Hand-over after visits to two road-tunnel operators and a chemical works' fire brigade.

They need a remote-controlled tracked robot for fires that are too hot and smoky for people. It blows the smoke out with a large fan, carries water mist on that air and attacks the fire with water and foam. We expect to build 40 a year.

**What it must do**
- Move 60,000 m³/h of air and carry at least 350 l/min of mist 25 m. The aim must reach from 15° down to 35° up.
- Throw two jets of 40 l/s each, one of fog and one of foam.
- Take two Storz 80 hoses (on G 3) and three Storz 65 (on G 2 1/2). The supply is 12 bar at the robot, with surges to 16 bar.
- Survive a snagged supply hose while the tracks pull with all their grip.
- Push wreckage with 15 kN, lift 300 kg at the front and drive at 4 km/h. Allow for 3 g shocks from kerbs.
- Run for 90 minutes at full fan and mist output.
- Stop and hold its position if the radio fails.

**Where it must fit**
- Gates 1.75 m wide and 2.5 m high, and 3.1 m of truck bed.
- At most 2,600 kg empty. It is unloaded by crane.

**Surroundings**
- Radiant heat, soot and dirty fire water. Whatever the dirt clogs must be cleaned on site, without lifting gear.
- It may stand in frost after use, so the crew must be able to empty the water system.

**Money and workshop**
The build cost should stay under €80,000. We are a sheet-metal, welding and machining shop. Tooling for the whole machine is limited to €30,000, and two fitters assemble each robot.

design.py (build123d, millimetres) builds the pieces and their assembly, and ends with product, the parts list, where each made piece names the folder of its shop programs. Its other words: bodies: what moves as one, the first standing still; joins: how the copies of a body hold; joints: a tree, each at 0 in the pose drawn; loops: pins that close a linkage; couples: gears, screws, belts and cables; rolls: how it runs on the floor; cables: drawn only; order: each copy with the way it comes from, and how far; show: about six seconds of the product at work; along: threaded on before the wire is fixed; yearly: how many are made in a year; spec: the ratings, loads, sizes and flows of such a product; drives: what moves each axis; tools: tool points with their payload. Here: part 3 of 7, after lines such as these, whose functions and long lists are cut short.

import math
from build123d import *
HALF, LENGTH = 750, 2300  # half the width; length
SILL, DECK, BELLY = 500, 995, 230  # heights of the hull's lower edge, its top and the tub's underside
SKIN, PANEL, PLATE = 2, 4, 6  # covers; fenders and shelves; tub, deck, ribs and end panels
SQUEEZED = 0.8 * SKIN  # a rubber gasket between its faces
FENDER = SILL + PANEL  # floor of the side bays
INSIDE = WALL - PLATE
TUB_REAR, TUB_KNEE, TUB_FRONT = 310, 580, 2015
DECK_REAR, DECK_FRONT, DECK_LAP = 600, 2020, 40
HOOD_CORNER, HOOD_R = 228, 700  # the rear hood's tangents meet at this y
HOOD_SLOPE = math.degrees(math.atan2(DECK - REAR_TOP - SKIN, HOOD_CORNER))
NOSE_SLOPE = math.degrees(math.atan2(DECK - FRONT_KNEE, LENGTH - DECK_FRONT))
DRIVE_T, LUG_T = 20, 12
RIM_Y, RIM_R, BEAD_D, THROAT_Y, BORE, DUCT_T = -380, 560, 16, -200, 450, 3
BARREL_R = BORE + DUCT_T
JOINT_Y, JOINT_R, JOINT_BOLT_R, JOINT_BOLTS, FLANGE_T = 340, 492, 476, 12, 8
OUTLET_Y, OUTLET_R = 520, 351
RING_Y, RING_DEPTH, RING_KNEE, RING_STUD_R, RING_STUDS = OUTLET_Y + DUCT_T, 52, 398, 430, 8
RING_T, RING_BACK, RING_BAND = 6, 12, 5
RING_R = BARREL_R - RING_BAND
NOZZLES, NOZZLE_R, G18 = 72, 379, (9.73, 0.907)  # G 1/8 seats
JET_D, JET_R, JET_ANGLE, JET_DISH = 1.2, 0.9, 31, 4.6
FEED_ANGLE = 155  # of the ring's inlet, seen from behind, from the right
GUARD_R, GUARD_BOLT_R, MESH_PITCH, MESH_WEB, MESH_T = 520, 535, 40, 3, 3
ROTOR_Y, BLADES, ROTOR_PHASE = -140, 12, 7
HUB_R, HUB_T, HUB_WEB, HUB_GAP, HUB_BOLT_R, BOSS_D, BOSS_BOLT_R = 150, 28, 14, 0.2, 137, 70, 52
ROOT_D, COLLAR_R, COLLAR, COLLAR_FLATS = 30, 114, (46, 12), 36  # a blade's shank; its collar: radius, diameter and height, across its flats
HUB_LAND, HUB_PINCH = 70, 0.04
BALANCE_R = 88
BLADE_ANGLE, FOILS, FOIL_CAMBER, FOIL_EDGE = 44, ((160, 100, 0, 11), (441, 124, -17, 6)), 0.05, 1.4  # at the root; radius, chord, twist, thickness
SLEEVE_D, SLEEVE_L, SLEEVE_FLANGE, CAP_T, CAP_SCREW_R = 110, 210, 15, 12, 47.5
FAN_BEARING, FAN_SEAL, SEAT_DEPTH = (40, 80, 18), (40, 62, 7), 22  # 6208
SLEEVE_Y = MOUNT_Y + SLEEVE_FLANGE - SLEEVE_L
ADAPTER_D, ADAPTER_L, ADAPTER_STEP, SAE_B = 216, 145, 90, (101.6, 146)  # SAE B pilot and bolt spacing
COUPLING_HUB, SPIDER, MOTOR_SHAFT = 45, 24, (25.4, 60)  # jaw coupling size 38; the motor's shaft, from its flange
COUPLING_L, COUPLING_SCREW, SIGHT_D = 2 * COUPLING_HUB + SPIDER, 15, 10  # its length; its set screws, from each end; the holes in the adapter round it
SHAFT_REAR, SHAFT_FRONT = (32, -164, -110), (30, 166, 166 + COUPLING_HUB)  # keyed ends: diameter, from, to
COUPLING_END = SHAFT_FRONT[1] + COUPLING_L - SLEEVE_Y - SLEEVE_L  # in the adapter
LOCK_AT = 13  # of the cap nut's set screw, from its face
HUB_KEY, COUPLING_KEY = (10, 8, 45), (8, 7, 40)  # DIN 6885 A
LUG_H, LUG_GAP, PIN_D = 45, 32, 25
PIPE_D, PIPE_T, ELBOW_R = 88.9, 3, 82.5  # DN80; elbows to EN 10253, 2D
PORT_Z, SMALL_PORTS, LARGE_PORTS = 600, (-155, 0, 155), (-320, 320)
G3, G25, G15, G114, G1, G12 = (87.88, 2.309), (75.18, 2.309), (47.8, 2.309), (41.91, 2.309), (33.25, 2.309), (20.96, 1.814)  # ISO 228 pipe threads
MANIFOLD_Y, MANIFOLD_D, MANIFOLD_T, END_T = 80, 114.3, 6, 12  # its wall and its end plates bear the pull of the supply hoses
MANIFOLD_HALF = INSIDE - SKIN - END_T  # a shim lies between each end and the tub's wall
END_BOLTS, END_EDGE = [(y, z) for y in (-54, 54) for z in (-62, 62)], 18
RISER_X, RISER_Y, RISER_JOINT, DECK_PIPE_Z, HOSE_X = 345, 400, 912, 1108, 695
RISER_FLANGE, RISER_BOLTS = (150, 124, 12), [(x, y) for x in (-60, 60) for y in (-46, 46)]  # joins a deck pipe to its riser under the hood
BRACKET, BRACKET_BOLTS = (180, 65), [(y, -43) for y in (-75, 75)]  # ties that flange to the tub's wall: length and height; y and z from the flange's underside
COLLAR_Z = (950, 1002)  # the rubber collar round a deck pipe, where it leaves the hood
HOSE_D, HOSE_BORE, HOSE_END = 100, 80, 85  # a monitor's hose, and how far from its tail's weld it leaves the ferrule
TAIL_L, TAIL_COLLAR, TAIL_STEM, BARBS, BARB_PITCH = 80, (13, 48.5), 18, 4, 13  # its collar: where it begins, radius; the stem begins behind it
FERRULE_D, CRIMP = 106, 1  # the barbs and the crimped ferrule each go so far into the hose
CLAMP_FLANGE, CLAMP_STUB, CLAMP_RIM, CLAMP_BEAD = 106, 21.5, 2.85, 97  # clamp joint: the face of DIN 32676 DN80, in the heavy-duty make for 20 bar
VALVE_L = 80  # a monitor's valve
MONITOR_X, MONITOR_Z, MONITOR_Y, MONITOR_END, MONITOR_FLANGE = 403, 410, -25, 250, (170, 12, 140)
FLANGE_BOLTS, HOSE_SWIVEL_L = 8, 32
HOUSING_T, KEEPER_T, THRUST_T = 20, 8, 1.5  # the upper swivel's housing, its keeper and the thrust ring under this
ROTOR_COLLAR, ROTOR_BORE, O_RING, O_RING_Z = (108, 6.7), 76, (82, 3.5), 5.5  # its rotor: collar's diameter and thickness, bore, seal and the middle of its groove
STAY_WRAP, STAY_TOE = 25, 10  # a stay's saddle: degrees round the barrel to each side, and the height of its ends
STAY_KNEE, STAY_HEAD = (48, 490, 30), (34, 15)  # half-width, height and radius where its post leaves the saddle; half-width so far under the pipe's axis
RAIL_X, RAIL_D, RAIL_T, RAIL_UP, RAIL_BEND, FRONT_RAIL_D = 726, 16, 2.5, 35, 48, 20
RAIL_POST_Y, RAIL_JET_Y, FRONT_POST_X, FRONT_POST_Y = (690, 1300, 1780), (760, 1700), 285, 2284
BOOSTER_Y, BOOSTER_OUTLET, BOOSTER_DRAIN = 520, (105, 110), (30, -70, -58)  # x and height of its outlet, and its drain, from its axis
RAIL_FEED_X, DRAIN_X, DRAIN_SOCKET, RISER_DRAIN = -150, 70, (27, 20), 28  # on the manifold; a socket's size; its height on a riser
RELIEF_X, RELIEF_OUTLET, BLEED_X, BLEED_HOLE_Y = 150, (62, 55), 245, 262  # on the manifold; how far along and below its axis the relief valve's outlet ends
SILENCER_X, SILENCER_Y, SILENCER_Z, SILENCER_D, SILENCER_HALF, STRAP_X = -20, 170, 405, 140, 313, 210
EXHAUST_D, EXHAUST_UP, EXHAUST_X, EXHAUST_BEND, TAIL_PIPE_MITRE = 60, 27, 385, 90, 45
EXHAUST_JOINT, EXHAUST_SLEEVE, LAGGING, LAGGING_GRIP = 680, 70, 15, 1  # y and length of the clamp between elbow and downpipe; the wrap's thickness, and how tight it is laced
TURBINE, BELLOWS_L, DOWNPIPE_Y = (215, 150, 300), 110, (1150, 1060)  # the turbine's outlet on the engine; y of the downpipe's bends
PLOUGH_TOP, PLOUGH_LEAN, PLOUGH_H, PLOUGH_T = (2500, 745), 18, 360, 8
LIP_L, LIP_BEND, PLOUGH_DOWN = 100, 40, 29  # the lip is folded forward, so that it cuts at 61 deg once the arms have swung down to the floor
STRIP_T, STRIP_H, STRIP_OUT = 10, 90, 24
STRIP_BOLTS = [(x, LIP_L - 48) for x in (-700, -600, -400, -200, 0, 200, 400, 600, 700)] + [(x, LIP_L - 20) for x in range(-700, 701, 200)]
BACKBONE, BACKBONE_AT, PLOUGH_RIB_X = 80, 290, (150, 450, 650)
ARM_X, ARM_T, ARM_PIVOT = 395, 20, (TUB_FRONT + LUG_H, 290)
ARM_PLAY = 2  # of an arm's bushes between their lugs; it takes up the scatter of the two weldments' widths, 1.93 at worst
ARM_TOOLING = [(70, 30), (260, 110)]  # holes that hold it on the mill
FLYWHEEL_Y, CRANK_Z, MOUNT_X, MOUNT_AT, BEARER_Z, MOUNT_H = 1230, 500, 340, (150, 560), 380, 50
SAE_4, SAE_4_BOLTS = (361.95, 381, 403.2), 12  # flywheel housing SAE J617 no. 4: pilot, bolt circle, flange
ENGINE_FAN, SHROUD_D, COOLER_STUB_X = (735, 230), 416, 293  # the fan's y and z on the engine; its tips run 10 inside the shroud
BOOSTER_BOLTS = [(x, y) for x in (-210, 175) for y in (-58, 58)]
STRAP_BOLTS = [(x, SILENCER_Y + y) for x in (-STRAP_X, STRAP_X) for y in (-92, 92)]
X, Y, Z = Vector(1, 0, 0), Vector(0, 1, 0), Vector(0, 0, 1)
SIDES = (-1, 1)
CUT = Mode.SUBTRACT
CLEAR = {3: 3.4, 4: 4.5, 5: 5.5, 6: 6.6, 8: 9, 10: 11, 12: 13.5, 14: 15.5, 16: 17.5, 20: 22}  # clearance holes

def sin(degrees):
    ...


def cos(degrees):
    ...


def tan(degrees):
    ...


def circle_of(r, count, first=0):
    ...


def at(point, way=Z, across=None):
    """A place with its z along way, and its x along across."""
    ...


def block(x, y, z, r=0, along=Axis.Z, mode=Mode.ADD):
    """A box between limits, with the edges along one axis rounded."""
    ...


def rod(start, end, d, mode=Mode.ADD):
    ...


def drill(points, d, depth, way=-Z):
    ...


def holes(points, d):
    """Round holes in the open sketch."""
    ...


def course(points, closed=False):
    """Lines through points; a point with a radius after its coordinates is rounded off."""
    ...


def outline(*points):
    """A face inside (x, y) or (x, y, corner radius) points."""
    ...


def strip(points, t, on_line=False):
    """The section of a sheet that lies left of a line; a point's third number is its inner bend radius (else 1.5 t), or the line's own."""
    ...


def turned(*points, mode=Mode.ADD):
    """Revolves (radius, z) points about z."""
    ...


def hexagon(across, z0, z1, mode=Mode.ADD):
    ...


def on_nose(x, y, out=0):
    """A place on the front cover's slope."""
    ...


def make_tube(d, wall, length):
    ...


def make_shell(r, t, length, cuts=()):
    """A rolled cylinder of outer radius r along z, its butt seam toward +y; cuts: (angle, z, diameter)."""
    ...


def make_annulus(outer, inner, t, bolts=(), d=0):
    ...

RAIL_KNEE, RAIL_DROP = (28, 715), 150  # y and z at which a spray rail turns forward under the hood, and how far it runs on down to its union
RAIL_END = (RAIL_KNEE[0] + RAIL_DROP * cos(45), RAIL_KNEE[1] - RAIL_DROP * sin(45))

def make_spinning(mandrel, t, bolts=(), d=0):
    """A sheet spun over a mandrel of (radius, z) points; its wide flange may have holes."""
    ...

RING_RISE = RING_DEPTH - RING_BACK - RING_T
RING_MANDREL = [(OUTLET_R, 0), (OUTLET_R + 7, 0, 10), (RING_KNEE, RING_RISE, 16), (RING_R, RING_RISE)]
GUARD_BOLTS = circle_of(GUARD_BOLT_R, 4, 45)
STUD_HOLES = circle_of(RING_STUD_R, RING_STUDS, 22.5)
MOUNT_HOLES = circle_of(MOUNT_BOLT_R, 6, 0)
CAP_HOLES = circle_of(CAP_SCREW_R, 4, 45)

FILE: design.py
def make_guard_mesh():
    """Diamond mesh inside a narrow rim, with four tabs."""
    count = int(GUARD_R / MESH_PITCH) + 1
    rim = Face(Wire.make_circle(GUARD_R - 4))
    cells = [Rot(0, 0, 45) * Pos(MESH_PITCH * (i + 0.5), MESH_PITCH * (j + 0.5)) * Face.make_rect(MESH_PITCH - MESH_WEB, MESH_PITCH - MESH_WEB) for i in range(-count, count) for j in range(-count, count)]
    cells = [c if c.center().length < GUARD_R - 32 else (c & rim).face() for c in cells if c.center().length < GUARD_R + 4]
    with BuildSketch() as border:
        Circle(GUARD_R + 4)
        with PolarLocations(GUARD_BOLT_R - 10, 4, 45):
            SlotCenterToCenter(20, 20)
        holes(GUARD_BOLTS, CLEAR[6])
    with BuildPart() as guard:
        face = border.sketch.face()
        extrude(Face(face.outer_wire(), face.inner_wires() + [c.outer_wire() for c in cells]), MESH_T, Z, clean=False)
    return guard.part


# ================================================================ rotor and its drive
def foil(radius, chord, angle, thickness):
    """A blade's section at a radius along z: cambered, with blunt edges. Its leading edge is toward +x."""
    bow, edge = FOIL_CAMBER * chord, FOIL_EDGE
    with BuildSketch() as section:
        with BuildLine():
            upper = ThreePointArc((-chord / 2, edge), (0, thickness / 2 - bow), (chord / 2, edge))
            lower = ThreePointArc((-chord / 2, -edge), (0, -thickness / 2 - bow), (chord / 2, -edge))
            Line(upper @ 0, lower @ 0)
            Line(upper @ 1, lower @ 1)
        make_face()
    return Pos(0, 0, radius) * Rot(0, 0, -angle) * Pos(0, bow, 0) * section.sketch.face()


def make_fan_blade():
    """Two flats on its collar set its pitch in the hub. Blades are weighed, and matched in opposite pairs."""
    shank, collar, top = ROOT_D / 2, COLLAR[0] / 2, COLLAR_R + COLLAR[1]
    with BuildPart() as blade:
        loft([foil(*f) for f in FOILS], ruled=True)
        turned((0, COLLAR_R), (collar, COLLAR_R, 5.5), (collar, top, 4.6), (shank - 1.5, top, 1.4), (shank - 1.5, top + 3, 2), (shank, top + 7), (shank, FOILS[0][0] + 2), (3, FOILS[0][0] + 45), (0, FOILS[0][0] + 45))
        fillet([e for e in blade.edges(Select.NEW) if e.center().Z > FOILS[0][0] - 1], 2)
        with BuildSketch(Plane.XY.offset(COLLAR_R).rotated((0, 0, BLADE_ANGLE))):
            with Locations(*[(0, s * (COLLAR_FLATS / 2 + 5)) for s in SIDES]):
                Rectangle(COLLAR[0], 10)
        extrude(amount=COLLAR[1], mode=CUT)
    return blade.part


HUB_BOLTS, BOSS_BOLTS = circle_of(HUB_BOLT_R, BLADES, 180 / BLADES), circle_of(BOSS_BOLT_R, 6, 0)
POCKET = (COLLAR[0] + 0.4, COLLAR[1] + 0.4, COLLAR_FLATS / 2 - HUB_GAP)  # wide, long, deep
POCKET_R = COLLAR_R + COLLAR[1] - POCKET[1] / 2
BALANCE_HOLES = circle_of(BALANCE_R, BLADES)


def make_hub_blank():
    """z = 0 is the face toward the other half."""
    with BuildPart() as blank:
        turned((BOSS_D / 2, -HUB_GAP), (HUB_LAND + 0.3, -HUB_GAP), (HUB_LAND + 0.7, 0), (HUB_R, 0), (HUB_R, HUB_T - 3), (HUB_R - 3, HUB_T), (108, HUB_T), (102, HUB_WEB), (BOSS_D / 2, HUB_WEB))
    return blank.part


def make_hub_half():
    """The built rotor is balanced in the planes of its two halves to ISO 21940 G 6.3, with screws and washers in the tapped holes."""
    with BuildPart() as hub:
        add(make_hub_blank())
        with BuildSketch():
            with PolarLocations(POCKET_R, BLADES):
                RectangleRounded(POCKET[1], POCKET[0], 4.5)
        extrude(amount=POCKET[2], mode=CUT)
        for x, y in circle_of(1, BLADES):
            rod((x * (COLLAR_R + 6), y * (COLLAR_R + 6), -HUB_GAP - HUB_PINCH), (x * (HUB_R + 5), y * (HUB_R + 5), -HUB_GAP - HUB_PINCH), ROOT_D, CUT)
        drill([(x, y, HUB_T) for x, y in HUB_BOLTS + BOSS_BOLTS], CLEAR[8], HUB_T + HUB_GAP)
        drill([(x, y, HUB_WEB) for x, y in BALANCE_HOLES], 6, HUB_WEB)
    return hub.part


BOSS_Y = (SHAFT_REAR[1] - 1, ROTOR_Y + HUB_GAP + HUB_WEB, SHAFT_REAR[2])  # rear end, flange face, front end


def make_hub_boss():
    rear, face, front = BOSS_Y
    bore = SHAFT_REAR[0] / 2
    with BuildPart() as boss:
        turned((bore, rear), (BOSS_D / 2 - 1, rear), (BOSS_D / 2 - 0.05, rear + 1), (BOSS_D / 2 - 0.05, face), (66, face), (66, front), (bore + 0.5, front), (bore, front - 0.5))
        block((0, bore + 3.3), (-HUB_KEY[0] / 2, HUB_KEY[0] / 2), (rear, front), mode=CUT)
        drill([(x, y, front) for x, y in BOSS_BOLTS], 8, front - face)
    return boss.part


def make_cap_nut():
    """Its face is z = 0, its dome toward +z."""
    with BuildPart() as nut:
        turned((10, 0), (35, 0), (35, 22, 6), (27, 42, 24), (0, 46), (0, 35), (8.75, 35), (8.75, 30), (10, 30))
        for s in SIDES:  # spanner flats
            block((32, 40) if s > 0 else (-40, -32), (-30, 30), (0, 46), mode=CUT)
        drill([(32, 0, LOCK_AT)], 6, 25, -X)  # the set screw that locks it
    return nut.part


BEARING_Y = (SLEEVE_Y + SEAT_DEPTH - FAN_BEARING[2], SLEEVE_Y + SLEEVE_L - SEAT_DEPTH)  # their rear faces
KEY_Y = ((SHAFT_REAR[1] + SHAFT_REAR[2]) / 2, (SHAFT_FRONT[1] + SHAFT_FRONT[2]) / 2)
KEY_SEAT = (SHAFT_REAR[0] / 2 - 5, SHAFT_FRONT[0] / 2 - 4)  # floors of the keyways


def make_fan_shaft():
    (rear, y0, y1), (front, y2, y3), seat = SHAFT_REAR, SHAFT_FRONT, FAN_BEARING[0] / 2 + 0.005
    inner = BEARING_Y[0] + FAN_BEARING[2], BEARING_Y[1]
    with BuildPart() as shaft:
        turned((0, y0 - 27), (8.2, y0 - 27), (10, y0 - 25.2), (10, y0 - 5), (8, y0 - 5), (8, y0), (rear / 2 - 1, y0), (rear / 2 - 0.01, y0 + 1), (rear / 2 - 0.01, y1), (seat - 0.6, y1), (seat, y1 + 2), (seat, inner[0]),
               (25, inner[0]), (25, inner[1]), (seat, inner[1]), (seat, y2 - 2), (seat - 1, y2), (front / 2 - 0.01, y2), (front / 2 - 0.01, y3 - 1), (front / 2 - 1, y3), (0, y3))
        for (width, _, length), y, floor in zip((HUB_KEY, COUPLING_KEY), KEY_Y, KEY_SEAT):
            with BuildSketch(Plane.YZ.offset(floor)):
                with Locations((0, y)):
                    SlotOverall(length, width, rotation=90)
            extrude(amount=10, mode=CUT)
    return shaft.part


def make_bearing_sleeve():
    seat, r, far = FAN_BEARING[1] / 2, SLEEVE_D / 2, SLEEVE_L
    with BuildPart() as sleeve:
        turned((r - 1, 0), (r - 0.05, 1), (r - 0.05, far - SLEEVE_FLANGE), (ADAPTER_D / 2, far - SLEEVE_FLANGE), (ADAPTER_D / 2, far - 4), (62.45, far - 4), (62.45, far), (seat + 1, far), (seat, far - 1), (seat, far - SEAT_DEPTH), (35, far - SEAT_DEPTH),
               (35, SEAT_DEPTH), (seat, SEAT_DEPTH), (seat, 1), (seat + 1, 0))
        drill([(x, y, far) for x, y in MOUNT_HOLES], CLEAR[10], SLEEVE_FLANGE)
        for z, way in ((0, Z), (far, -Z)):
            drill([(x, y, z) for x, y in CAP_HOLES], 6, 14, way)
            drill([(x, y, z) for x, y in CAP_HOLES], 5, 18, way)
    return sleeve.part


def make_bearing_cap():
    """Its spigot, toward -z, holds the outer ring; the shaft seal sits in its outer face."""
    seat, seal, spigot = FAN_BEARING[1] / 2 - 0.05, FAN_SEAL[1] / 2 - 0.02, SEAT_DEPTH - FAN_BEARING[2] - 0.1
    with BuildPart() as cap:
        turned((35, -spigot), (seat - 0.5, -spigot), (seat, 0.5 - spigot), (seat, 0), (SLEEVE_D / 2, 0), (SLEEVE_D / 2, CAP_T - 1), (SLEEVE_D / 2 - 1, CAP_T), (seal + 0.6, CAP_T), (seal, CAP_T - 0.6), (seal, CAP_T - FAN_SEAL[2]),
               (22, CAP_T - FAN_SEAL[2]), (22, 1), (35, 1))
        drill([(x, y, 0) for x, y in CAP_HOLES], CLEAR[6], CAP_T, Z)
    return cap.part


def make_shaft_seal(bore, outside, width):
    with BuildPart() as seal:
        turned((bore / 2, 1), (bore / 2 + 3, 1), (bore / 2 + 3, 5), (outside / 2 - 2, 5), (outside / 2 - 2, 0), (outside / 2, 0), (outside / 2, width), (bore / 2 + 1, width), (bore / 2, 2))
    return seal.part


SIGHT_HOLES = [((cos(ROTOR_PHASE), sin(ROTOR_PHASE), 0), COUPLING_END - COUPLING_SCREW), (-X, COUPLING_END + 2), (Y, 30)]  # to the coupling's set screw, to see its gap, and a drain
COUPLING_TIPS = [(-SHAFT_FRONT[0] / 2, 0, COUPLING_SCREW), (MOTOR_SHAFT[0] / 2 + 2.8, 0, COUPLING_L - COUPLING_SCREW)]  # its set screws bear on the fan's shaft and on the motor's key


def make_motor_adapter():
    with BuildPart() as adapter:
        pilot = SAE_B[0] / 2
        turned((63.5, -4), (ADAPTER_D / 2, -4), (ADAPTER_D / 2, 10), (85, 10), (85, ADAPTER_L), (pilot + 1, ADAPTER_L), (pilot, ADAPTER_L - 1), (pilot, ADAPTER_STEP), (62.5, ADAPTER_STEP), (62.5, -3))
        drill([(x, y, 10) for x, y in MOUNT_HOLES], CLEAR[10], 14)
        drill([(0, s * SAE_B[1] / 2, ADAPTER_L) for s in SIDES], 12, 24)
        drill([(0, s * SAE_B[1] / 2, ADAPTER_L) for s in SIDES], 10.2, 30)
        for way, z in SIGHT_HOLES:
            drill([(0, 0, z)], SIGHT_D, ADAPTER_D / 2, way)
    return adapter.part


def make_coupling():
    """Jaw coupling: two keyed hubs and the spider between them."""
    hub, far, long, bore = COUPLING_HUB, COUPLING_HUB + SPIDER, COUPLING_L, MOTOR_SHAFT[0] / 2
    with BuildPart() as coupling:
        turned((15, 0), (33, 0), (33, 37), (40, 37), (40, long - 37), (33, long - 37), (33, long), (bore, long), (bore, far - 3), (0, far - 3), (0, hub + 3), (15, hub + 3))
        block((0, 18.3), (-4, 4), (0, hub), mode=CUT)
        block((0, bore + 3), (-3.2, 3.2), (far, long), mode=CUT)
        for x, _, z in COUPLING_TIPS:
            drill([(0, 0, z)], 8, 40, X * x)
    return coupling.part


def make_fan_motor():
    """SAE B face at z = 0, the body toward +z; its port block stands up, toward -y, with a port on each side."""
    with BuildPart() as motor:
        with BuildSketch():
            Circle(62)
            SlotCenterToCenter(SAE_B[1], 30, rotation=90)
            holes([(0, s * SAE_B[1] / 2) for s in SIDES], 14.3)
        extrude(amount=16)
        rod((0, 0, -9.5), (0, 0, 0), SAE_B[0] - 0.06)
        block((-60, 60), (-58, 58), (16, 110), 22)
        block((-62, 62), (-100, 58), (110, 170), 14)
        for x in (-44, 44):
            rod((x, 40, 170), (x, 40, 178), 18)
        drill([(0, 0, -9.5)], MOTOR_SHAFT[0] + 0.1, 70, Z)
        rod((0, 0, 9.9), (0, 0, 30.1), 34.2, CUT)
    return motor.part


def make_fan_motor_shaft():
    with BuildPart() as shaft:
        rod((0, 0, -MOTOR_SHAFT[1]), (0, 0, 60), MOTOR_SHAFT[0] - 0.02)
        rod((0, 0, 10), (0, 0, 30), 34)
        block((0, MOTOR_SHAFT[0] / 2 + 2.8), (-3.17, 3.17), (2 - MOTOR_SHAFT[1], -16))
    return shaft.part


# ================================================================ nozzle ring and monitors
RING_SLOPE = math.degrees(math.atan2(RING_RISE, RING_KNEE - RING_MANDREL[1][0]))
RING_SEATS = [at((NOZZLE_R * x, NOZZLE_R * y, (NOZZLE_R - RING_MANDREL[1][0]) * tan(RING_SLOPE)), (-x * sin(RING_SLOPE), -y * sin(RING_SLOPE), cos(RING_SLOPE))) for x, y in circle_of(1, NOZZLES, 180 / NOZZLES)]


def make_ring_face():
    with BuildPart() as face:
        add(make_spinning(RING_MANDREL, RING_T))
        with Locations(*RING_SEATS):
            Cylinder(G18[0] / 2, 2 * RING_T + 2, mode=CUT)
    return face.part


def make_cone_flange():
    with BuildPart() as flange:
        add(make_annulus(BARREL_R, OUTLET_R + 17.9, FLANGE_T, STUD_HOLES, CLEAR[8]))
        drill([(0, RING_STUD_R, 0)], 26, FLANGE_T, Z)  # over the drain plug
    return flange.part


def make_ring_back():
    return make_annulus(RING_R - 0.1, OUTLET_R, RING_BACK, [(0, RING_STUD_R)], G18[0])


def make_weld_stud():
    with BuildPart() as stud:
        turned((0, 0), (4, 0), (4, 19), (3.4, 20), (0, 20))
    return stud.part


def make_ring_band():
    return make_shell(BARREL_R, RING_BAND, RING_DEPTH - 1, [(-FEED_ANGLE, RING_DEPTH / 2, 24)])


def make_ring_skid():
    """Guards the ring's lower edge."""
    with BuildPart() as skid:
        with BuildSketch(Plane.XZ.rotated((0, 0, 90 - 29))):
            with Locations((BORE - 12, 10)):
                Rectangle(DUCT_T, 20)
        revolve(axis=Axis.Z, revolution_arc=58)
    return skid.part


JET_APEX = 14 - JET_DISH / 2 * tan(JET_ANGLE)
JETS = [(Vector(s * JET_R, 0, JET_APEX + JET_R * tan(JET_ANGLE)), Vector(s * sin(JET_ANGLE), 0, -cos(JET_ANGLE))) for s in SIDES]  # mouth, way in


def make_mist_nozzle():
    """Seats on z = 0, in thread sealant; the water comes from -z. Its two jets meet just ahead of the tip and break into mist: 5.5 l/min at 16 bar."""
    r = G18[0] / 2
    with BuildPart() as nozzle:
        hexagon(16, 0, 8)
        turned((0, -7), (r - 0.8, -7), (r, -6.2), (r, -1.5), (r - 0.8, -1.5), (r - 0.8, 0), (7, 0), (7, 11), (4, 14), (0, 14))
        turned((0, JET_APEX), (JET_DISH / 2, 14), (0, 14), mode=CUT)
        drill([(0, 0, -7)], 5, JET_APEX + 6.2, Z)
        for mouth, way in JETS:
            drill([mouth - way * 0.3], JET_D, 2.3, way)
    return nozzle.part


def make_nozzle_socket():
    with BuildPart() as socket:
        turned((G18[0] / 2, 0), (8, 0), (8, 16), (G18[0] / 2, 16))
    return socket.part


def make_drain_plug():
    with BuildPart() as plug:
        hexagon(14, 0, 6)
        rod((0, 0, -8), (0, 0, 0), G18[0])
    return plug.part


def make_nipple(thread, length):
    """A pipe end with a male thread at +z."""
    r = thread[0] / 2
    bore = round(r - 5.5)
    with BuildPart() as nipple:
        turned((bore, 0), (r, 0), (r, length - 30), (r - 1.8, length - 30), (r - 1.8, length - 24), (r, length - 24), (r, length - 1.8), (r - 1.8, length), (bore, length))
    return nipple.part


def make_feed_elbow():
    """Screws onto the ring's nipple along -z; the hose leaves along +x."""
    with BuildPart() as elbow:
        hexagon(46, -20, 4)
        rod((0, 0, 0), (0, 0, 46), 42)
        rod((0, 0, 24), (62, 0, 24), 38)
        rod((0, 0, -20), (0, 0, 0), G1[0], CUT)
        rod((0, 0, 0), (0, 0, 36), 24, CUT)
        rod((0, 0, 24), (62, 0, 24), 24, CUT)
    return elbow.part


MONITOR_RADIUS = math.hypot(MONITOR_X, MONITOR_Z)


def make_monitor_stay():
    """A saddle on the barrel, about the origin, with a post for a monitor's pipe, up along y."""
    toe = [(r * sin(STAY_WRAP), r * cos(STAY_WRAP)) for r in (BORE, BARREL_R + STAY_TOE)]
    flank = [*toe, STAY_KNEE, (STAY_HEAD[0], MONITOR_RADIUS - STAY_HEAD[1])]
    with BuildPart() as stay:
        with BuildSketch():
            add(outline(*flank, *[(-x, *rest) for x, *rest in reversed(flank)]))
            Circle(BARREL_R + 0.1, mode=CUT)
            holes([(0, MONITOR_RADIUS)], PIPE_D + 0.2)
        extrude(amount=FLANGE_T)
    return stay.part


FLANGE_HOLES = circle_of(MONITOR_FLANGE[2] / 2, FLANGE_BOLTS, 180 / FLANGE_BOLTS)


def make_feed_flange():
    return make_annulus(MONITOR_FLANGE[0] / 2, PIPE_D / 2 - PIPE_T, MONITOR_FLANGE[1], FLANGE_HOLES, CLEAR[10])


def make_flange_gasket():
    return make_annulus(MONITOR_FLANGE[0] / 2 - 2, PIPE_D / 2 - PIPE_T, SKIN, FLANGE_HOLES, CLEAR[10])

def make_fog_nozzle():
    """Its actuator lies toward +x; the body stands still while its swivel nut is screwed on."""
    with BuildPart() as nozzle:
        turned((38, 0), (47, 0), (47, 8), (44, 8), (44, 16), (54, 16), (54, 30), (66, 44), (66, 100), (82, 108), (82, 165, 6), (70, 165), (58, 135), (38, 120))
        turned((0, 60), (8, 60), (8, 120), (20, 138), (20, 150), (9, 150), (9, 158), (0, 158))
        block((-40, 40), (-3, 3), (60, 90))
        rod((50, 0, 70), (104, 0, 70), 44)
        block((100, 150), (-42, 120), (40, 100), 8)
    return nozzle.part


def make_fog_nozzle_nut():
    """Screws on along -z, and draws the nozzle's collar against the nipple."""
    with BuildPart() as nut:
        turned((G3[0] / 2, -22), (54, -22), (54, 15.5), (44.2, 15.5), (44.2, 8), (47.2, 8), (47.2, -1), (G3[0] / 2, -1))
        with PolarLocations(56, 4, 45):  # lugs for a hook spanner
            with Locations((0, 0, -4)):
                Box(10, 10, 28)
    return nut.part


def make_foam_tube():
    """Air-foam branch: a jet, the mixing tube and a stub toward -y."""
    with BuildPart() as tube:
        turned((G3[0] / 2, -22), (54, -22), (54, 20), (82, 50), (82, 215), (78, 215), (78, 52), (36, 30), (20, 75), (17, 75), (30, 10), (38, 0), (G3[0] / 2, 0))
        rod((0, -80, 120), (0, -118, 120), 16)
    return tube.part


# ================================================================ inlets, risers and spray rails
RING_NIPPLE_L, RISER_STUB_Y = 50, MANIFOLD_Y + 30


def make_manifold():
    """Along z; the inlets look toward -y, and the drain toward +x."""
    with BuildPart() as manifold:
        with BuildSketch():
            Circle(MANIFOLD_D / 2)
            Circle(MANIFOLD_D / 2 - MANIFOLD_T, mode=CUT)
        extrude(amount=MANIFOLD_HALF, both=True)
        for way, branches in MANIFOLD_HOLES.items():
            for z, d in branches:
                drill([(0, 0, z)], d, MANIFOLD_D, way)
    return manifold.part


MANIFOLD_HOLES = {
    (0, -1, 0): [(x, 75.4) for x in SMALL_PORTS] + [(x, 88.1) for x in LARGE_PORTS],
    (0, 1, 0): [(s * RISER_X, PIPE_D + 0.4) for s in SIDES] + [(0, 48.2), (RELIEF_X, 48.2), (RAIL_FEED_X, 33.6), (BLEED_X, DRAIN_SOCKET[0] + 0.4)],
    (1, 0, 0): [(DRAIN_X, DRAIN_SOCKET[0] + 0.4)],
}


def make_eared_plate(t, d):
    """The outline of a manifold's end, with holes for its bolts."""
    with BuildPart() as plate:
        with BuildSketch():
            RectangleRounded(*[2 * (v + END_EDGE) for v in END_BOLTS[-1]], END_EDGE)
            holes(END_BOLTS, d)
        extrude(amount=t)
    return plate.part


def make_manifold_end():
    """Closes the manifold, and hands the hoses' pull to the tub's wall."""
    return make_eared_plate(END_T, 12)


def make_manifold_shim():
    """Chosen to fill what the welded tub leaves."""
    return make_eared_plate(SKIN, CLEAR[12])


def make_pipe_flange(t, d):
    with BuildPart() as flange:
        with BuildSketch():
            RectangleRounded(*RISER_FLANGE[:2], 15)
            Circle(PIPE_D / 2 - PIPE_T, mode=CUT)
            holes(RISER_BOLTS, d)
        extrude(amount=t)
    return flange.part


def make_riser_flange():
    return make_pipe_flange(RISER_FLANGE[2], CLEAR[12])


def make_deck_flange():
    return make_pipe_flange(RISER_FLANGE[2], 12)


def make_riser_gasket():
    return make_pipe_flange(SKIN, CLEAR[12])


def make_riser_bracket():
    """Under a riser's flange, about the pipe's axis, with the wall toward +x. It takes the deck swivel's overhang and the hose's push."""
    (long, high), wall = BRACKET, INSIDE - RISER_X
    with BuildPart() as bracket:
        with BuildSketch(Plane.XZ):
            add(strip([(wall, -high), (wall, 0, 10), (PIPE_D / 2 + 1.5, 0)], PLATE))
        extrude(amount=long / 2, both=True)
        drill([(0, 0, 0)], PIPE_D + 10, PLATE)  # clear of the flange's weld
        drill([(x, y, 0) for x, y in RISER_BOLTS if x > 0], CLEAR[12], PLATE)
        drill([(wall, y, z) for y, z in BRACKET_BOLTS], CLEAR[10], PLATE, -X)
    return bracket.part


def make_storz(thread, outside):
    """Storz coupling with its check flap's seat; the female thread points to -z."""
    r, bore = outside / 2, thread[0] / 2 - 8
    with BuildPart() as coupling:
        turned((thread[0] / 2, -22), (thread[0] / 2 + 7, -22), (thread[0] / 2 + 7, 0), (r, 6), (r, 36), (r - 3, 39), (r - 13, 39), (r - 13, 26), (bore + 6, 26), (bore + 6, 36), (bore, 36), (bore, 0), (thread[0] / 2, 0))
        with PolarLocations(r - 17, 2, 35):  # the two claws
            with Locations((0, 0, 38)):
                Box(9, 22, 24)
    return coupling.part


def make_pipe_collar():
    """Slit rubber sleeve; it grips a deck pipe, and closes the hood's frame round it."""
    bore, (low, high) = PIPE_D / 2 - 0.4, COLLAR_Z
    with BuildPart() as collar:
        turned((bore, low), (56, low, 3), (56, high, 3), (bore, high))
    return collar.part


SWIVEL_L = HOSE_X - RISER_X - 2 * ELBOW_R


def make_swivel_rotor(start, end):
    """The turning part of a swivel joint, from inside its housing to its weld end; its balls and seal are not drawn."""
    r = PIPE_D / 2
    with BuildPart() as rotor:
        turned((r - PIPE_T, start), (r, start), (r, start + 8), (r + 5, start + 8), (r + 5, start + 18), (r, start + 18), (r, end), (r - PIPE_T, end))
    return rotor.part


def swivel_bore(start, end):
    """The room of a rotor in its housing, from the housing's end back."""
    r = PIPE_D / 2 + 0.05
    return [(r, end), (r, start + 18.05), (r + 5, start + 18.05), (r + 5, start + 7.95), (r, start + 7.95), (r, start - 0.05), (PIPE_D / 2 - PIPE_T, start - 0.05), (PIPE_D / 2 - PIPE_T, 0)]


DECK_ROTOR = 60  # where the rotor begins


def make_deck_swivel():
    """Lets the hose lean back as the duct rises."""
    r, end = PIPE_D / 2, SWIVEL_L - 50
    with BuildPart() as swivel:
        turned((r, 0), (r, 26), (58, 30), (58, end - 4), (54, end), *swivel_bore(DECK_ROTOR, end))
        with BuildSketch(Plane.XY.offset(30)):
            RegularPolygon(59, 8, major_radius=False, rotation=22.5)
            Circle(55, mode=CUT)
        extrude(amount=50)
    return swivel.part


ROTOR_FACE = HOUSING_T - THRUST_T - 0.1  # where the collar bears on the thrust ring


def make_hose_swivel():
    """Housing, flanged to a monitor's feed pipe; the swivel keeps the hose's upper end level as the duct pitches."""
    r, bore, seat, floor = MONITOR_FLANGE[0] / 2, PIPE_D / 2 + 0.05, ROTOR_COLLAR[0] / 2 + 0.5, ROTOR_FACE - ROTOR_COLLAR[1] - 0.2
    with BuildPart() as swivel:
        turned((bore, 0), (r, 0), (r, HOUSING_T - 1), (r - 1, HOUSING_T), (seat + 0.5, HOUSING_T), (seat, HOUSING_T - 0.5), (seat, floor), (bore + 0.8, floor), (bore, floor - 2.2))
        drill([(x, y, 0) for x, y in FLANGE_HOLES], CLEAR[10], HOUSING_T, Z)
    return swivel.part


def make_hose_swivel_rotor():
    """Welded to its elbow while it is bare; the O-ring, the thrust ring, the housing and the keeper's halves go on afterwards."""
    r, spigot, collar, back = PIPE_D / 2, PIPE_D / 2 - 0.05, ROTOR_COLLAR[0] / 2, ROTOR_FACE - ROTOR_COLLAR[1]
    groove = [(spigot, O_RING_Z - 2.5), (O_RING[0] / 2 + 0.6, O_RING_Z - 2.5), (O_RING[0] / 2 + 0.6, O_RING_Z + 2.5), (spigot, O_RING_Z + 2.5)]
    with BuildPart() as rotor:
        turned((ROTOR_BORE / 2, 0.5), (spigot - 0.5, 0.5), (spigot, 1), *groove, (spigot, back), (collar, back), (collar, ROTOR_FACE), (r, ROTOR_FACE), (r, HOSE_SWIVEL_L), (r - PIPE_T, HOSE_SWIVEL_L), (ROTOR_BORE / 2, HOSE_SWIVEL_L - 10))
    return rotor.part


def make_swivel_seal():
    """An O-ring, as stretched into its groove."""
    with BuildPart() as ring:
        Torus(sum(O_RING) / 2 + 0.6, O_RING[1] / 2)
    return ring.part


def make_thrust_ring():
    """Bears the 9.9 kN with which 16 bar push the rotor out. It is slit with a knife and sprung round the neck; the slit has no width"""
    return make_annulus(ROTOR_COLLAR[0] / 2, PIPE_D / 2 + 0.3, THRUST_T)


def make_swivel_keeper():
    """Half of a ring round a swivel's neck, toward +y."""
    with BuildPart() as keeper:
        add(make_annulus(MONITOR_FLANGE[0] / 2, PIPE_D / 2 + 0.5, KEEPER_T, FLANGE_HOLES, CLEAR[10]))
        split(bisect_by=Plane.ZX.offset(0.3))
    return keeper.part


def make_monitor_valve():
    """Butterfly valve, open; its actuator lies toward -y."""
    r = PIPE_D / 2
    with BuildPart() as valve:
        turned((r - PIPE_T, 0), (r, 0), (r, 20), (73, 20), (73, VALVE_L - 20), (r, VALVE_L - 20), (r, VALVE_L), (r - PIPE_T, VALVE_L))
        rod((0, -60, VALVE_L / 2), (0, -90, VALVE_L / 2), 36)
        block((-40, 40), (-165, -85), (5, VALVE_L - 5), 10, Axis.Y)
    return valve.part


def make_hose_tail():
    """Welded on at z = 0. The hose is crimped onto its barbs, and the ferrule's lip pulls on its collar: 8.5 kN at 16 bar."""
    r, stem, (start, collar) = PIPE_D / 2, HOSE_BORE / 2, TAIL_COLLAR
    barbs = [(stem + rise, TAIL_STEM + 6 + BARB_PITCH * k + z) for k in range(BARBS) for rise, z in ((0, 0), (CRIMP, 0), (CRIMP, 1.5), (0, 9))]
    with BuildPart() as tail:
        turned((35, 0), (r - 0.5, 0), (r, 0.5), (r, start), (collar, start), (collar, TAIL_STEM), (stem, TAIL_STEM), *barbs, (stem, TAIL_L - 3), (stem - 1.5, TAIL_L), (35, TAIL_L))
    return tail.part


def make_hose_end():
    """The part of a monitor's hose that lies on its tail, before it is squeezed."""
    with BuildPart() as hose:
        turned((HOSE_BORE / 2, TAIL_STEM), (HOSE_D / 2, TAIL_STEM), (HOSE_D / 2, HOSE_END), (HOSE_BORE / 2, HOSE_END))
    return hose.part


def make_hose_ferrule():
    """As crimped: the press closes its lip behind the tail's collar."""
    r, bore, lip = FERRULE_D / 2, HOSE_D / 2 - CRIMP, TAIL_COLLAR[0]
    with BuildPart() as ferrule:
        turned((PIPE_D / 2, lip - 5), (r - 2, lip - 5), (r, lip - 3), (r, TAIL_L), (bore + 1, TAIL_L), (bore, TAIL_L - 3), (bore, lip), (PIPE_D / 2, lip))
    return ferrule.part


def clamp_flank(r):
    """How far a clamp stub's tapered back lies from its face at a radius."""
    return CLAMP_RIM + (CLAMP_FLANGE / 2 - r) * tan(20)


def clamp_bead(z):
    """The section of a gasket's bead and of its groove, from the outside in, on a face at z."""
    return [(CLAMP_BEAD / 2 + x, z + rise) for x, rise in ((1.6, 0), (0.8, 1.6), (-0.8, 1.6), (-1.6, 0))]


def make_clamp_stub():
    """Its face lies on z = 0."""
    r = PIPE_D / 2
    with BuildPart() as stub:
        turned((r - PIPE_T, 0), *clamp_bead(0)[::-1], (CLAMP_FLANGE / 2, 0), (CLAMP_FLANGE / 2, CLAMP_RIM), (r, clamp_flank(r)), (r, CLAMP_STUB), (r - PIPE_T, CLAMP_STUB))
    return stub.part


def make_clamp_gasket():
    half = [(CLAMP_FLANGE / 2 + 1, SKIN / 2), *clamp_bead(SKIN / 2), (PIPE_D / 2 - PIPE_T, SKIN / 2)]
    with BuildPart() as gasket:
        turned(*half, *[(r, -z) for r, z in half[::-1]])
    return gasket.part


def make_pipe_clamp():
    """One of the two jaws whose vee draws two clamp stubs together; the hinge lies toward -x, the wing nut toward +x. Each has half of both"""
    vee = [(r, SQUEEZED / 2 + clamp_flank(r)) for r in (CLAMP_FLANGE / 2 + 1, PIPE_D / 2 + 2)] + [(PIPE_D / 2 + 2, 9)]
    with BuildPart() as clamp:
        turned(*vee, (59, 9, 4), (59, -9, 4), *[(r, -z) for r, z in vee[::-1]])
        block((-70, -56), (-8, 8), (-6, 6), 5)
        block((56, 74), (-12, 12), (-6, 6))
        rod((72, 0, 0), (92, 0, 0), 10)
        block((80, 86), (-20, 20), (-3, 3))
        split(bisect_by=Plane.ZX)
    return clamp.part


FRONT_RAIL_AT = on_nose(0, FRONT_POST_Y, RAIL_UP).position


def rail_course():
    """(y, z, bend radius) of a side rail's corners, from under the rear hood to the front rail."""
    top, rear = DECK + RAIL_UP, RAIL_KNEE[0]
    corner = HOOD_CORNER - RAIL_UP * tan(HOOD_SLOPE / 2)
    end = FRONT_RAIL_AT - Vector(0, cos(NOSE_SLOPE), -sin(NOSE_SLOPE)) * 5
    return [RAIL_END, (*RAIL_KNEE, RAIL_BEND), (rear, top - (corner - rear) * tan(HOOD_SLOPE), RAIL_BEND), (corner, top, 400), (DECK_FRONT + RAIL_UP * tan(NOSE_SLOPE / 2), top, RAIL_BEND), (end.Y, end.Z)]


RAIL_JETS = [(RAIL_KNEE[0] + 32, rail_course()[2][1] + 32 * tan(HOOD_SLOPE))] + [(y, DECK + RAIL_UP) for y in RAIL_JET_Y]


def make_bent_tube(points, d, wall):
    path = course(points)
    with BuildPart() as tube:
        with BuildSketch(Plane(path @ 0, z_dir=path % 0)):
            Circle(d / 2)
            Circle(d / 2 - wall, mode=CUT)
        sweep(path=path)
    return tube.part


def make_side_rail(side):
    with BuildPart() as rail:
        add(make_bent_tube([((0, p[0], p[1]), p[2] if len(p) > 2 else 0) for p in rail_course()], RAIL_D, RAIL_T))
        drill([(0, y, z) for y, z in RAIL_JETS], 5, RAIL_D, side * X)
    return rail.part


PLUG_LEAN = 30  # of the front rail's drain plug, forward from straight down


def make_front_rail():
    with BuildPart() as rail:
        with BuildSketch():
            Circle(FRONT_RAIL_D / 2)
            Circle(FRONT_RAIL_D / 2 - 2, mode=CUT)
        extrude(amount=HALF - 8, both=True)
        drill([(0, 0, s * RAIL_X) for s in SIDES], RAIL_D + 0.25, FRONT_RAIL_D, X)
        drill([(0, 0, 0)], 8, FRONT_RAIL_D, (-sin(PLUG_LEAN + NOSE_SLOPE), cos(PLUG_LEAN + NOSE_SLOPE), 0))  # to the drain plug
    return rail.part


UNION_OUTLET, UNION_DRAIN = (40, 0, 28), 52  # where the hose leaves; the face of the drain valve's port


def make_rail_union():
    """Compression tee; a rail's end comes from -z and stops at z = 0, the hose leaves along +x, and a drain valve screws in from +z."""
    corner = Vector(0, 0, UNION_OUTLET[2])
    with BuildPart() as union:
        hexagon(30, -20, 0)
        rod((0, 0, 0), corner + Z * 12, 24)
        rod(corner, UNION_OUTLET, 20)
        rod((0, 0, UNION_DRAIN - 16), (0, 0, UNION_DRAIN), 28)
        drill([(0, 0, 0)], RAIL_D, 20)
        rod((0, 0, 0), (0, 0, UNION_DRAIN), 11, CUT)
        drill([(0, 0, UNION_DRAIN)], G12[0], 13)
        rod(corner, UNION_OUTLET, 10, CUT)
    return union.part


def make_post(high):
    with BuildPart() as post:
        turned((0, 0), (13, 0), (13, 8), (7, 13), (7, high), (0, high))
        drill([(0, 0, 0)], 6, 13, Z)
        drill([(0, 0, 0)], 5, 17, Z)
    return post.part


def make_strainer():
    """Y-strainer with a motor valve; it screws on along -z, and the hose leaves at +z."""
    with BuildPart() as strainer:
        hexagon(60, -20, 6)
        turned((0, 0), (34, 0), (34, 130), (24, 140), (24, 170), (0, 170))
        rod((0, 0, 40), (0, -75, 115), 56)
        block((-95, -30), (-35, 35), (75, 135), 8)
        rod((0, 0, -20), (0, 0, 0), G15[0], CUT)
        rod((0, 0, 0), (0, 0, 170), 38, CUT)
    return strainer.part


RAIL_VALVE_DRAIN = (-32, 0, 105)  # the face of its port for a drain valve, in its outlet


def make_rail_valve():
    """Fine Y-strainer with a motor valve for the spray rails; it screws on along -z, and the hose leaves at +z."""
    with BuildPart() as valve:
        hexagon(41, -20, 6)
        turned((0, 0), (24, 0), (24, 95), (10, 103), (10, 125), (0, 125))
        rod((0, 0, 28), (0, -50, 78), 38)
        block((20, 72), (-26, 26), (50, 95), 6)
        rod((0, 0, RAIL_VALVE_DRAIN[2]), RAIL_VALVE_DRAIN, 28)
        rod((0, 0, -20), (0, 0, 0), G1[0], CUT)
        rod((0, 0, 0), (0, 0, 90), 22, CUT)
        rod((0, 0, 90), (0, 0, 125), 13, CUT)
        rod((0, 0, RAIL_VALVE_DRAIN[2]), RAIL_VALVE_DRAIN, 11, CUT)
        drill([RAIL_VALVE_DRAIN], G12[0], 13, X)
    return valve.part


def make_reducing_valve():
    """Holds the ring's feed at 20 bar, whatever the booster gives, of which hose and elbow leave the nozzles 15 to 16; it screws on along -z, and the hose leaves along +x."""
    with BuildPart() as valve:
        hexagon(55, -20, 6)
        turned((0, 0), (30, 0), (38, 40), (38, 112), (46, 112), (46, 126), (26, 132), (22, 190), (6, 190), (6, 210), (0, 210))
        rod((0, 0, 80), (75, 0, 80), 42)
        rod((0, 0, -20), (0, 0, 0), G114[0], CUT)
        rod((0, 0, 0), (0, 0, 98), 32, CUT)
        rod((0, 0, 80), (75, 0, 80), 30, CUT)
    return valve.part


def make_relief_valve():
    """Shut, as drawn; it screws on along -z, and blows off toward +x."""
    along, out = RELIEF_OUTLET
    with BuildPart() as valve:
        hexagon(60, -20, 6)
        turned((0, 0), (30, 0), (36, 30), (36, 92), (26, 98), (24, 160), (10, 160), (10, 180), (0, 180))
        rod((0, 0, along), (out, 0, along), 46)
        rod((0, 0, -20), (0, 0, 0), G15[0], CUT)
        rod((0, 0, 0), (0, 0, 32), 36, CUT)
        rod((-20, 0, along), (out, 0, along), 36, CUT)
    return valve.part


def make_bleed_valve():
    """Its coil, toward +x, holds it shut, as drawn; its thread points to -z, and the tube leaves at +z."""
    with BuildPart() as valve:
        block((-14, 14), (-14, 14), (0, 50), 4)
        rod((0, 0, -12), (0, 0, 0), G12[0])
        rod((0, 0, 50), (0, 0, 58), 12)
        block((14, 54), (-16, 16), (8, 42), 5, Axis.X)
        rod((0, 0, -12), (0, 0, 20), 10, CUT)
        rod((0, 0, 28), (0, 0, 58), 8, CUT)
    return valve.part


def make_drain_socket():
    return make_tube(DRAIN_SOCKET[0], (DRAIN_SOCKET[0] - G12[0]) / 2, DRAIN_SOCKET[1])


def make_drain_valve():
    """Shut by the water's pressure, as drawn; its spring opens it under 0.3 bar. Its thread points to -z."""
    with BuildPart() as valve:
        hexagon(24, 0, 10)
        turned((7, -12), (G12[0] / 2, -12), (G12[0] / 2, 0), (6, 10), (6, 18), (4, 18), (4, 10), (0, 10), (0, 0), (7, 0))
    return valve.part


def make_booster_pump():
    """Multistage pump with its oil motor, along x; it stands on z = 0."""
    axis, (outlet, high), (drain, mouth, low) = PORT_Z - FENDER, BOOSTER_OUTLET, BOOSTER_DRAIN
    with BuildPart() as pump:
        rod((-130, 0, axis), (150, 0, axis), 150)
        for x in (-130, -60, 60, 134):
            rod((x, 0, axis), (x + 16, 0, axis), 168)
        rod((-190, 0, axis), (-130, 0, axis), 110)
        rod((150, 0, axis), (190, 0, axis), 90)
        block((-290, -190), (-45, 45), (axis - 48, axis + 48), 14, Axis.X)
        for x in {x for x, _ in BOOSTER_BOLTS}:
            block((x - 16, x + 16), (-70, 70), (0, 10))
            block((x - 8, x + 8), (-36, 36), (10, axis - 30))
        rod((0, 0, axis), (0, -110, axis), 48)
        rod((outlet, 0, axis), (outlet, 0, axis + high), G114[0])
        rod((drain, 0, axis + low), (drain, mouth, axis + low), 32)
        rod((0, -110, axis), (0, 0, axis), 38, CUT)
        rod((0, 0, axis), (outlet, 0, axis), 38, CUT)
        rod((outlet, 0, axis), (outlet, 0, axis + high), 32, CUT)
        rod((drain, 0, axis + low), (drain, 0, axis), 12, CUT)
        rod((drain, 8, axis + low), (drain, mouth, axis + low), 14, CUT)
        drill([(drain, mouth, axis + low)], G12[0], 16, Y)
        drill([(x, y, 10) for x, y in BOOSTER_BOLTS], CLEAR[8], 10)
    return pump.part


# ================================================================ exhaust
def make_silencer_end():
    with BuildPart() as end:
        with BuildSketch():
            Circle(SILENCER_D / 2 - 0.5)
            holes([(0, EXHAUST_UP)], EXHAUST_D + 0.4)
        extrude(amount=SKIN)
    return end.part


def make_baffle():
    return make_annulus(SILENCER_D / 2 - SKIN - 0.1, 0, SKIN, circle_of(50, 12) + circle_of(23, 5), 21)


def exhaust_course():
    """From inside the silencer, about its inlet's axis."""
    corner = EXHAUST_X - SILENCER_X
    return [((SILENCER_HALF - 120, 0, 0), 0), ((corner, 0, 0), EXHAUST_BEND), ((corner, EXHAUST_JOINT - SILENCER_Y, 0), 0)]


def downpipe_course(short=0):
    """From the bellows down to the tub's right wall, and back along it under the hoses; short: how far before the joint it ends."""
    x, y, z = Vector(0, FLYWHEEL_Y, CRANK_Z) + Vector(TURBINE)
    low = SILENCER_Z + EXHAUST_UP
    return [((x, y - BELLOWS_L, z), 0), ((x, DOWNPIPE_Y[0], z), EXHAUST_BEND), ((EXHAUST_X, DOWNPIPE_Y[1], low), EXHAUST_BEND), ((EXHAUST_X, EXHAUST_JOINT + short, low), 0)]


def make_downpipe():
    return make_bent_tube(downpipe_course(), EXHAUST_D, SKIN)


def make_downpipe_lagging():
    return make_bent_tube(downpipe_course(EXHAUST_SLEEVE / 2 + 5), EXHAUST_D + 2 * LAGGING, LAGGING + LAGGING_GRIP)


def make_elbow_lagging():
    """From the clamp back to the belly's slope."""
    long = EXHAUST_JOINT - EXHAUST_SLEEVE / 2 - (TUB_KNEE + BELLY + PLATE / cos(45) - SILENCER_Z - EXHAUST_UP)
    with BuildPart() as wrap:
        add(make_tube(EXHAUST_D + 2 * LAGGING, LAGGING + LAGGING_GRIP, long + EXHAUST_D))
        split(bisect_by=Plane((0, 0, long), z_dir=(0, 1, -1)))
    return wrap.part


def make_exhaust_bellows():
    """Takes up the engine's rocking. Its clamp end, toward -z, goes over the turbine's outlet."""
    r = EXHAUST_D / 2
    folds = [(r + rise, 12 + 11 * k + z) for k in range(8) for rise, z in ((0, 0), (8, 2), (8, 7), (0, 9))]
    with BuildPart() as bellows:
        turned((r, -30), (r + 6, -30), (r + 6, -6), (r + SKIN, -6), (r + SKIN, 4), (r, 6), *folds, (r, BELLOWS_L), (r - SKIN, BELLOWS_L), (r - SKIN, 0), (r, 0))
        block((-12, 12), (r + 4, r + 20), (-28, -8), 4, Axis.X)
    return bellows.part


def make_exhaust_clamp():
    """Sleeve clamp over a butt joint; its screws lie toward -x."""
    r, half = EXHAUST_D / 2, EXHAUST_SLEEVE / 2
    with BuildPart() as clamp:
        turned((r, -half), (r + 2, -half), (r + 2, half), (r, half))
        for s in SIDES:
            block((-r - 16, -r - 1), (-12, 12), (s * 20 - 8, s * 20 + 8), 4, Axis.Y)
    return clamp.part


def make_silencer_strap():
    """Half of a hanger: its foot under the shelf, round the silencer's rear, and a tab below."""
    r, top = SILENCER_D / 2, SILL - SILENCER_Z
    with BuildPart() as strap:
        with BuildSketch(Plane.YZ):
            add(strip([(0, -r - 40), (0, -r), (-r, -r, r - 8), (-r, top), (-r - 38, top)], SKIN))
        extrude(amount=15, both=True)
        drill([(0, STRAP_BOLTS[0][1] - SILENCER_Y, top)], CLEAR[8], SKIN)
        drill([(0, 0, -r - 25)], CLEAR[8], 5, -Y)
    return strap.part


# ================================================================ pushing blade: in its plate's frame, y runs down the face and z points back
PLOUGH = at((0, *PLOUGH_TOP), (0, -cos(PLOUGH_LEAN), -sin(PLOUGH_LEAN)), -X)
LIP = Pos(0, PLOUGH_H, 0) * Rot(-LIP_BEND, 0, 0)
LIFT_EYE = (PLOUGH * Pos(0, BACKBONE_AT, PLOUGH_T + BACKBONE + LUG_H)).position


def on_lip(along, back):
    p = (LIP * Pos(0, along, back)).position
    return p.Y, p.Z


def make_plough_plate():
    with BuildPart() as plate:
        with BuildSketch(Plane.YZ):
            add(strip([(0, 70), (0, 0), (PLOUGH_H, 0), on_lip(LIP_L, 0)], PLOUGH_T))
        extrude(amount=HALF, both=True)
        with Locations(LIP):
            drill([(x, y, 0) for x, y in STRIP_BOLTS], CLEAR[10], PLOUGH_T, Z)
    return plate.part


def make_plough_rib():
    """Under the backbone; it backs the lip, and its toe the wear strip."""
    low, rear, top, behind = BACKBONE_AT + BACKBONE / 2, PLOUGH_T + BACKBONE - 10, LIP_L + STRIP_OUT - STRIP_H - 3, PLOUGH_T + STRIP_T + 0.3
    with BuildPart() as rib:
        with BuildSketch(Plane.YZ):
            add(outline((low, PLOUGH_T + 10), (low + 10, PLOUGH_T), (PLOUGH_H + PLOUGH_T * tan(LIP_BEND / 2), PLOUGH_T, 2.5 * PLOUGH_T), on_lip(top, PLOUGH_T), (*on_lip(top, behind), 2), on_lip(LIP_L - 10, behind),
                        (*on_lip(LIP_L - 10, behind + 15), 8), (PLOUGH_H + 80, rear - 25, 40), (low, rear)))
        extrude(amount=LUG_T / 2, both=True)
    return rib.part


def make_wear_strip():
    with BuildPart() as edge:
        with BuildSketch():
            with Locations((0, LIP_L + STRIP_OUT - STRIP_H / 2)):
                Rectangle(2 * HALF, STRIP_H)
            holes(STRIP_BOLTS, CLEAR[10])
        extrude(amount=STRIP_T)
    return edge.part


def make_plough_arm():
    """About its pivot; it is notched round the backbone and passes under the hull's nose."""

    def behind(down, back):
        p = (PLOUGH * Pos(0, down, PLOUGH_T + back)).position
        return p.Y - ARM_PIVOT[0], p.Z - ARM_PIVOT[1]

    low, high, deep = BACKBONE_AT + BACKBONE / 2 + 0.5, BACKBONE_AT - BACKBONE / 2 - 0.5, BACKBONE
    with BuildPart() as arm:
        with BuildSketch():
            Circle(36)
            add(outline((12, -33.9), behind(low + 22, deep), behind(low + 22, 0), behind(low, 0), behind(low, deep), behind(high, deep), behind(high, 0), behind(30, 0), behind(30, 35), (290, 190, 80), (-19, 30.5)))
            Circle(16, mode=CUT)
            holes(ARM_TOOLING, CLEAR[8])
        extrude(amount=ARM_T / 2, both=True)
    return arm.part


def make_arm_bush():
    flange = (LUG_GAP - ARM_T - ARM_PLAY) / 2
    with BuildPart() as bush:
        turned((PIN_D / 2, -9.5), (15.5, -9.5), (16.035, -8.5), (16.035, 0), (22, 0), (22, flange), (PIN_D / 2 + 0.6, flange), (PIN_D / 2, flange - 0.6))
    return bush.part


PUMP_HOLES = circle_of(SAE_4[1] / 2, SAE_4_BOLTS, 180 / SAE_4_BOLTS)


def make_engine():
    """Four-cylinder diesel; the crank runs along y from the flywheel housing's face."""
    foot = BEARER_Z + MOUNT_H - CRANK_Z
    with BuildPart() as engine:
        rod((0, 0, 0), (0, 100, 0), SAE_4[2])
        block((-135, 135), (100, 620), (-90, 270), 20, Axis.Y)
        block((-115, 115), (140, 590), (-200, -90), 25)  # sump
        block((-120, 120), (110, 610), (270, 390), 12)  # head
        block((-90, 90), (130, 590), (390, 465), 30, Axis.Y)
        rod((40, 500, 465), (40, 500, 485), 50)  # oil cap
        for y in MOUNT_AT:
            block((-MOUNT_X - 35, MOUNT_X + 35), (y - 35, y + 35), (foot, foot + 14), 10)
            block((-MOUNT_X + 50, MOUNT_X - 50), (y - 7, y + 7), (foot + 14, foot + 70))
        drill([(s * MOUNT_X, y, foot) for s in SIDES for y in MOUNT_AT], CLEAR[12], 14, Z)
        rod((150, 140, 330), (150, 580, 330), 70)  # exhaust manifold
        rod((215, 200, 300), (215, 270, 300), 140)  # turbine
        rod((215, 260, 300), (215, 330, 300), 60)
        rod((215, 320, 300), (215, 380, 300), 130)  # compressor
        rod(TURBINE, (215, 420, 300), EXHAUST_D)
        drill([TURBINE], EXHAUST_D - 8, 60, Y)
        block((-190, -110), (150, 570), (290, 370), 20, Axis.Y)  # inlet manifold
        rod((-180, 90, 70), (-180, 320, 70), 100)  # starter
        rod((-190, 470, 190), (-190, 640, 190), 135)  # alternator
        rod((165, 440, 30), (165, 440, 170), 90)  # oil filter
        rod((0, 620, 0), (0, 665, 0), 160)
        rod((0, 620, 230), (0, 730, 230), 110)
        with Locations(*[Pos(0, *ENGINE_FAN) * Rot(0, 360 / 7 * k, 0) * Pos(0, 0, 112) * Rot(0, 0, 25) for k in range(7)]):  # cooling fan
            Box(80, 4, 165)
        rod((0, 715, 230), (0, 755, 230), 120)
        drill([(0, 0, 0)], SAE_4[0], 12, Y)
        drill([(x, 0, z) for x, z in PUMP_HOLES], 10, 22, Y)
    return engine.part


def make_engine_mount():
    """Its steel bell hooks under the base's rim with 4 mm of room every way, so the engine can neither swing further nor come loose."""
    with BuildPart() as mount:
        turned((0, -24), (6, -24), (6, 0), (45, 0), (45, 4), (30, 6), (30, 24), (37, 24), (37, 32), (30, 32), (30, 36), (41, 36), (41, 20), (34, 20), (34, 16), (45, 16, 2), (45, MOUNT_H, 8), (6, MOUNT_H), (6, MOUNT_H + 32), (0, MOUNT_H + 32))
    return mount.part
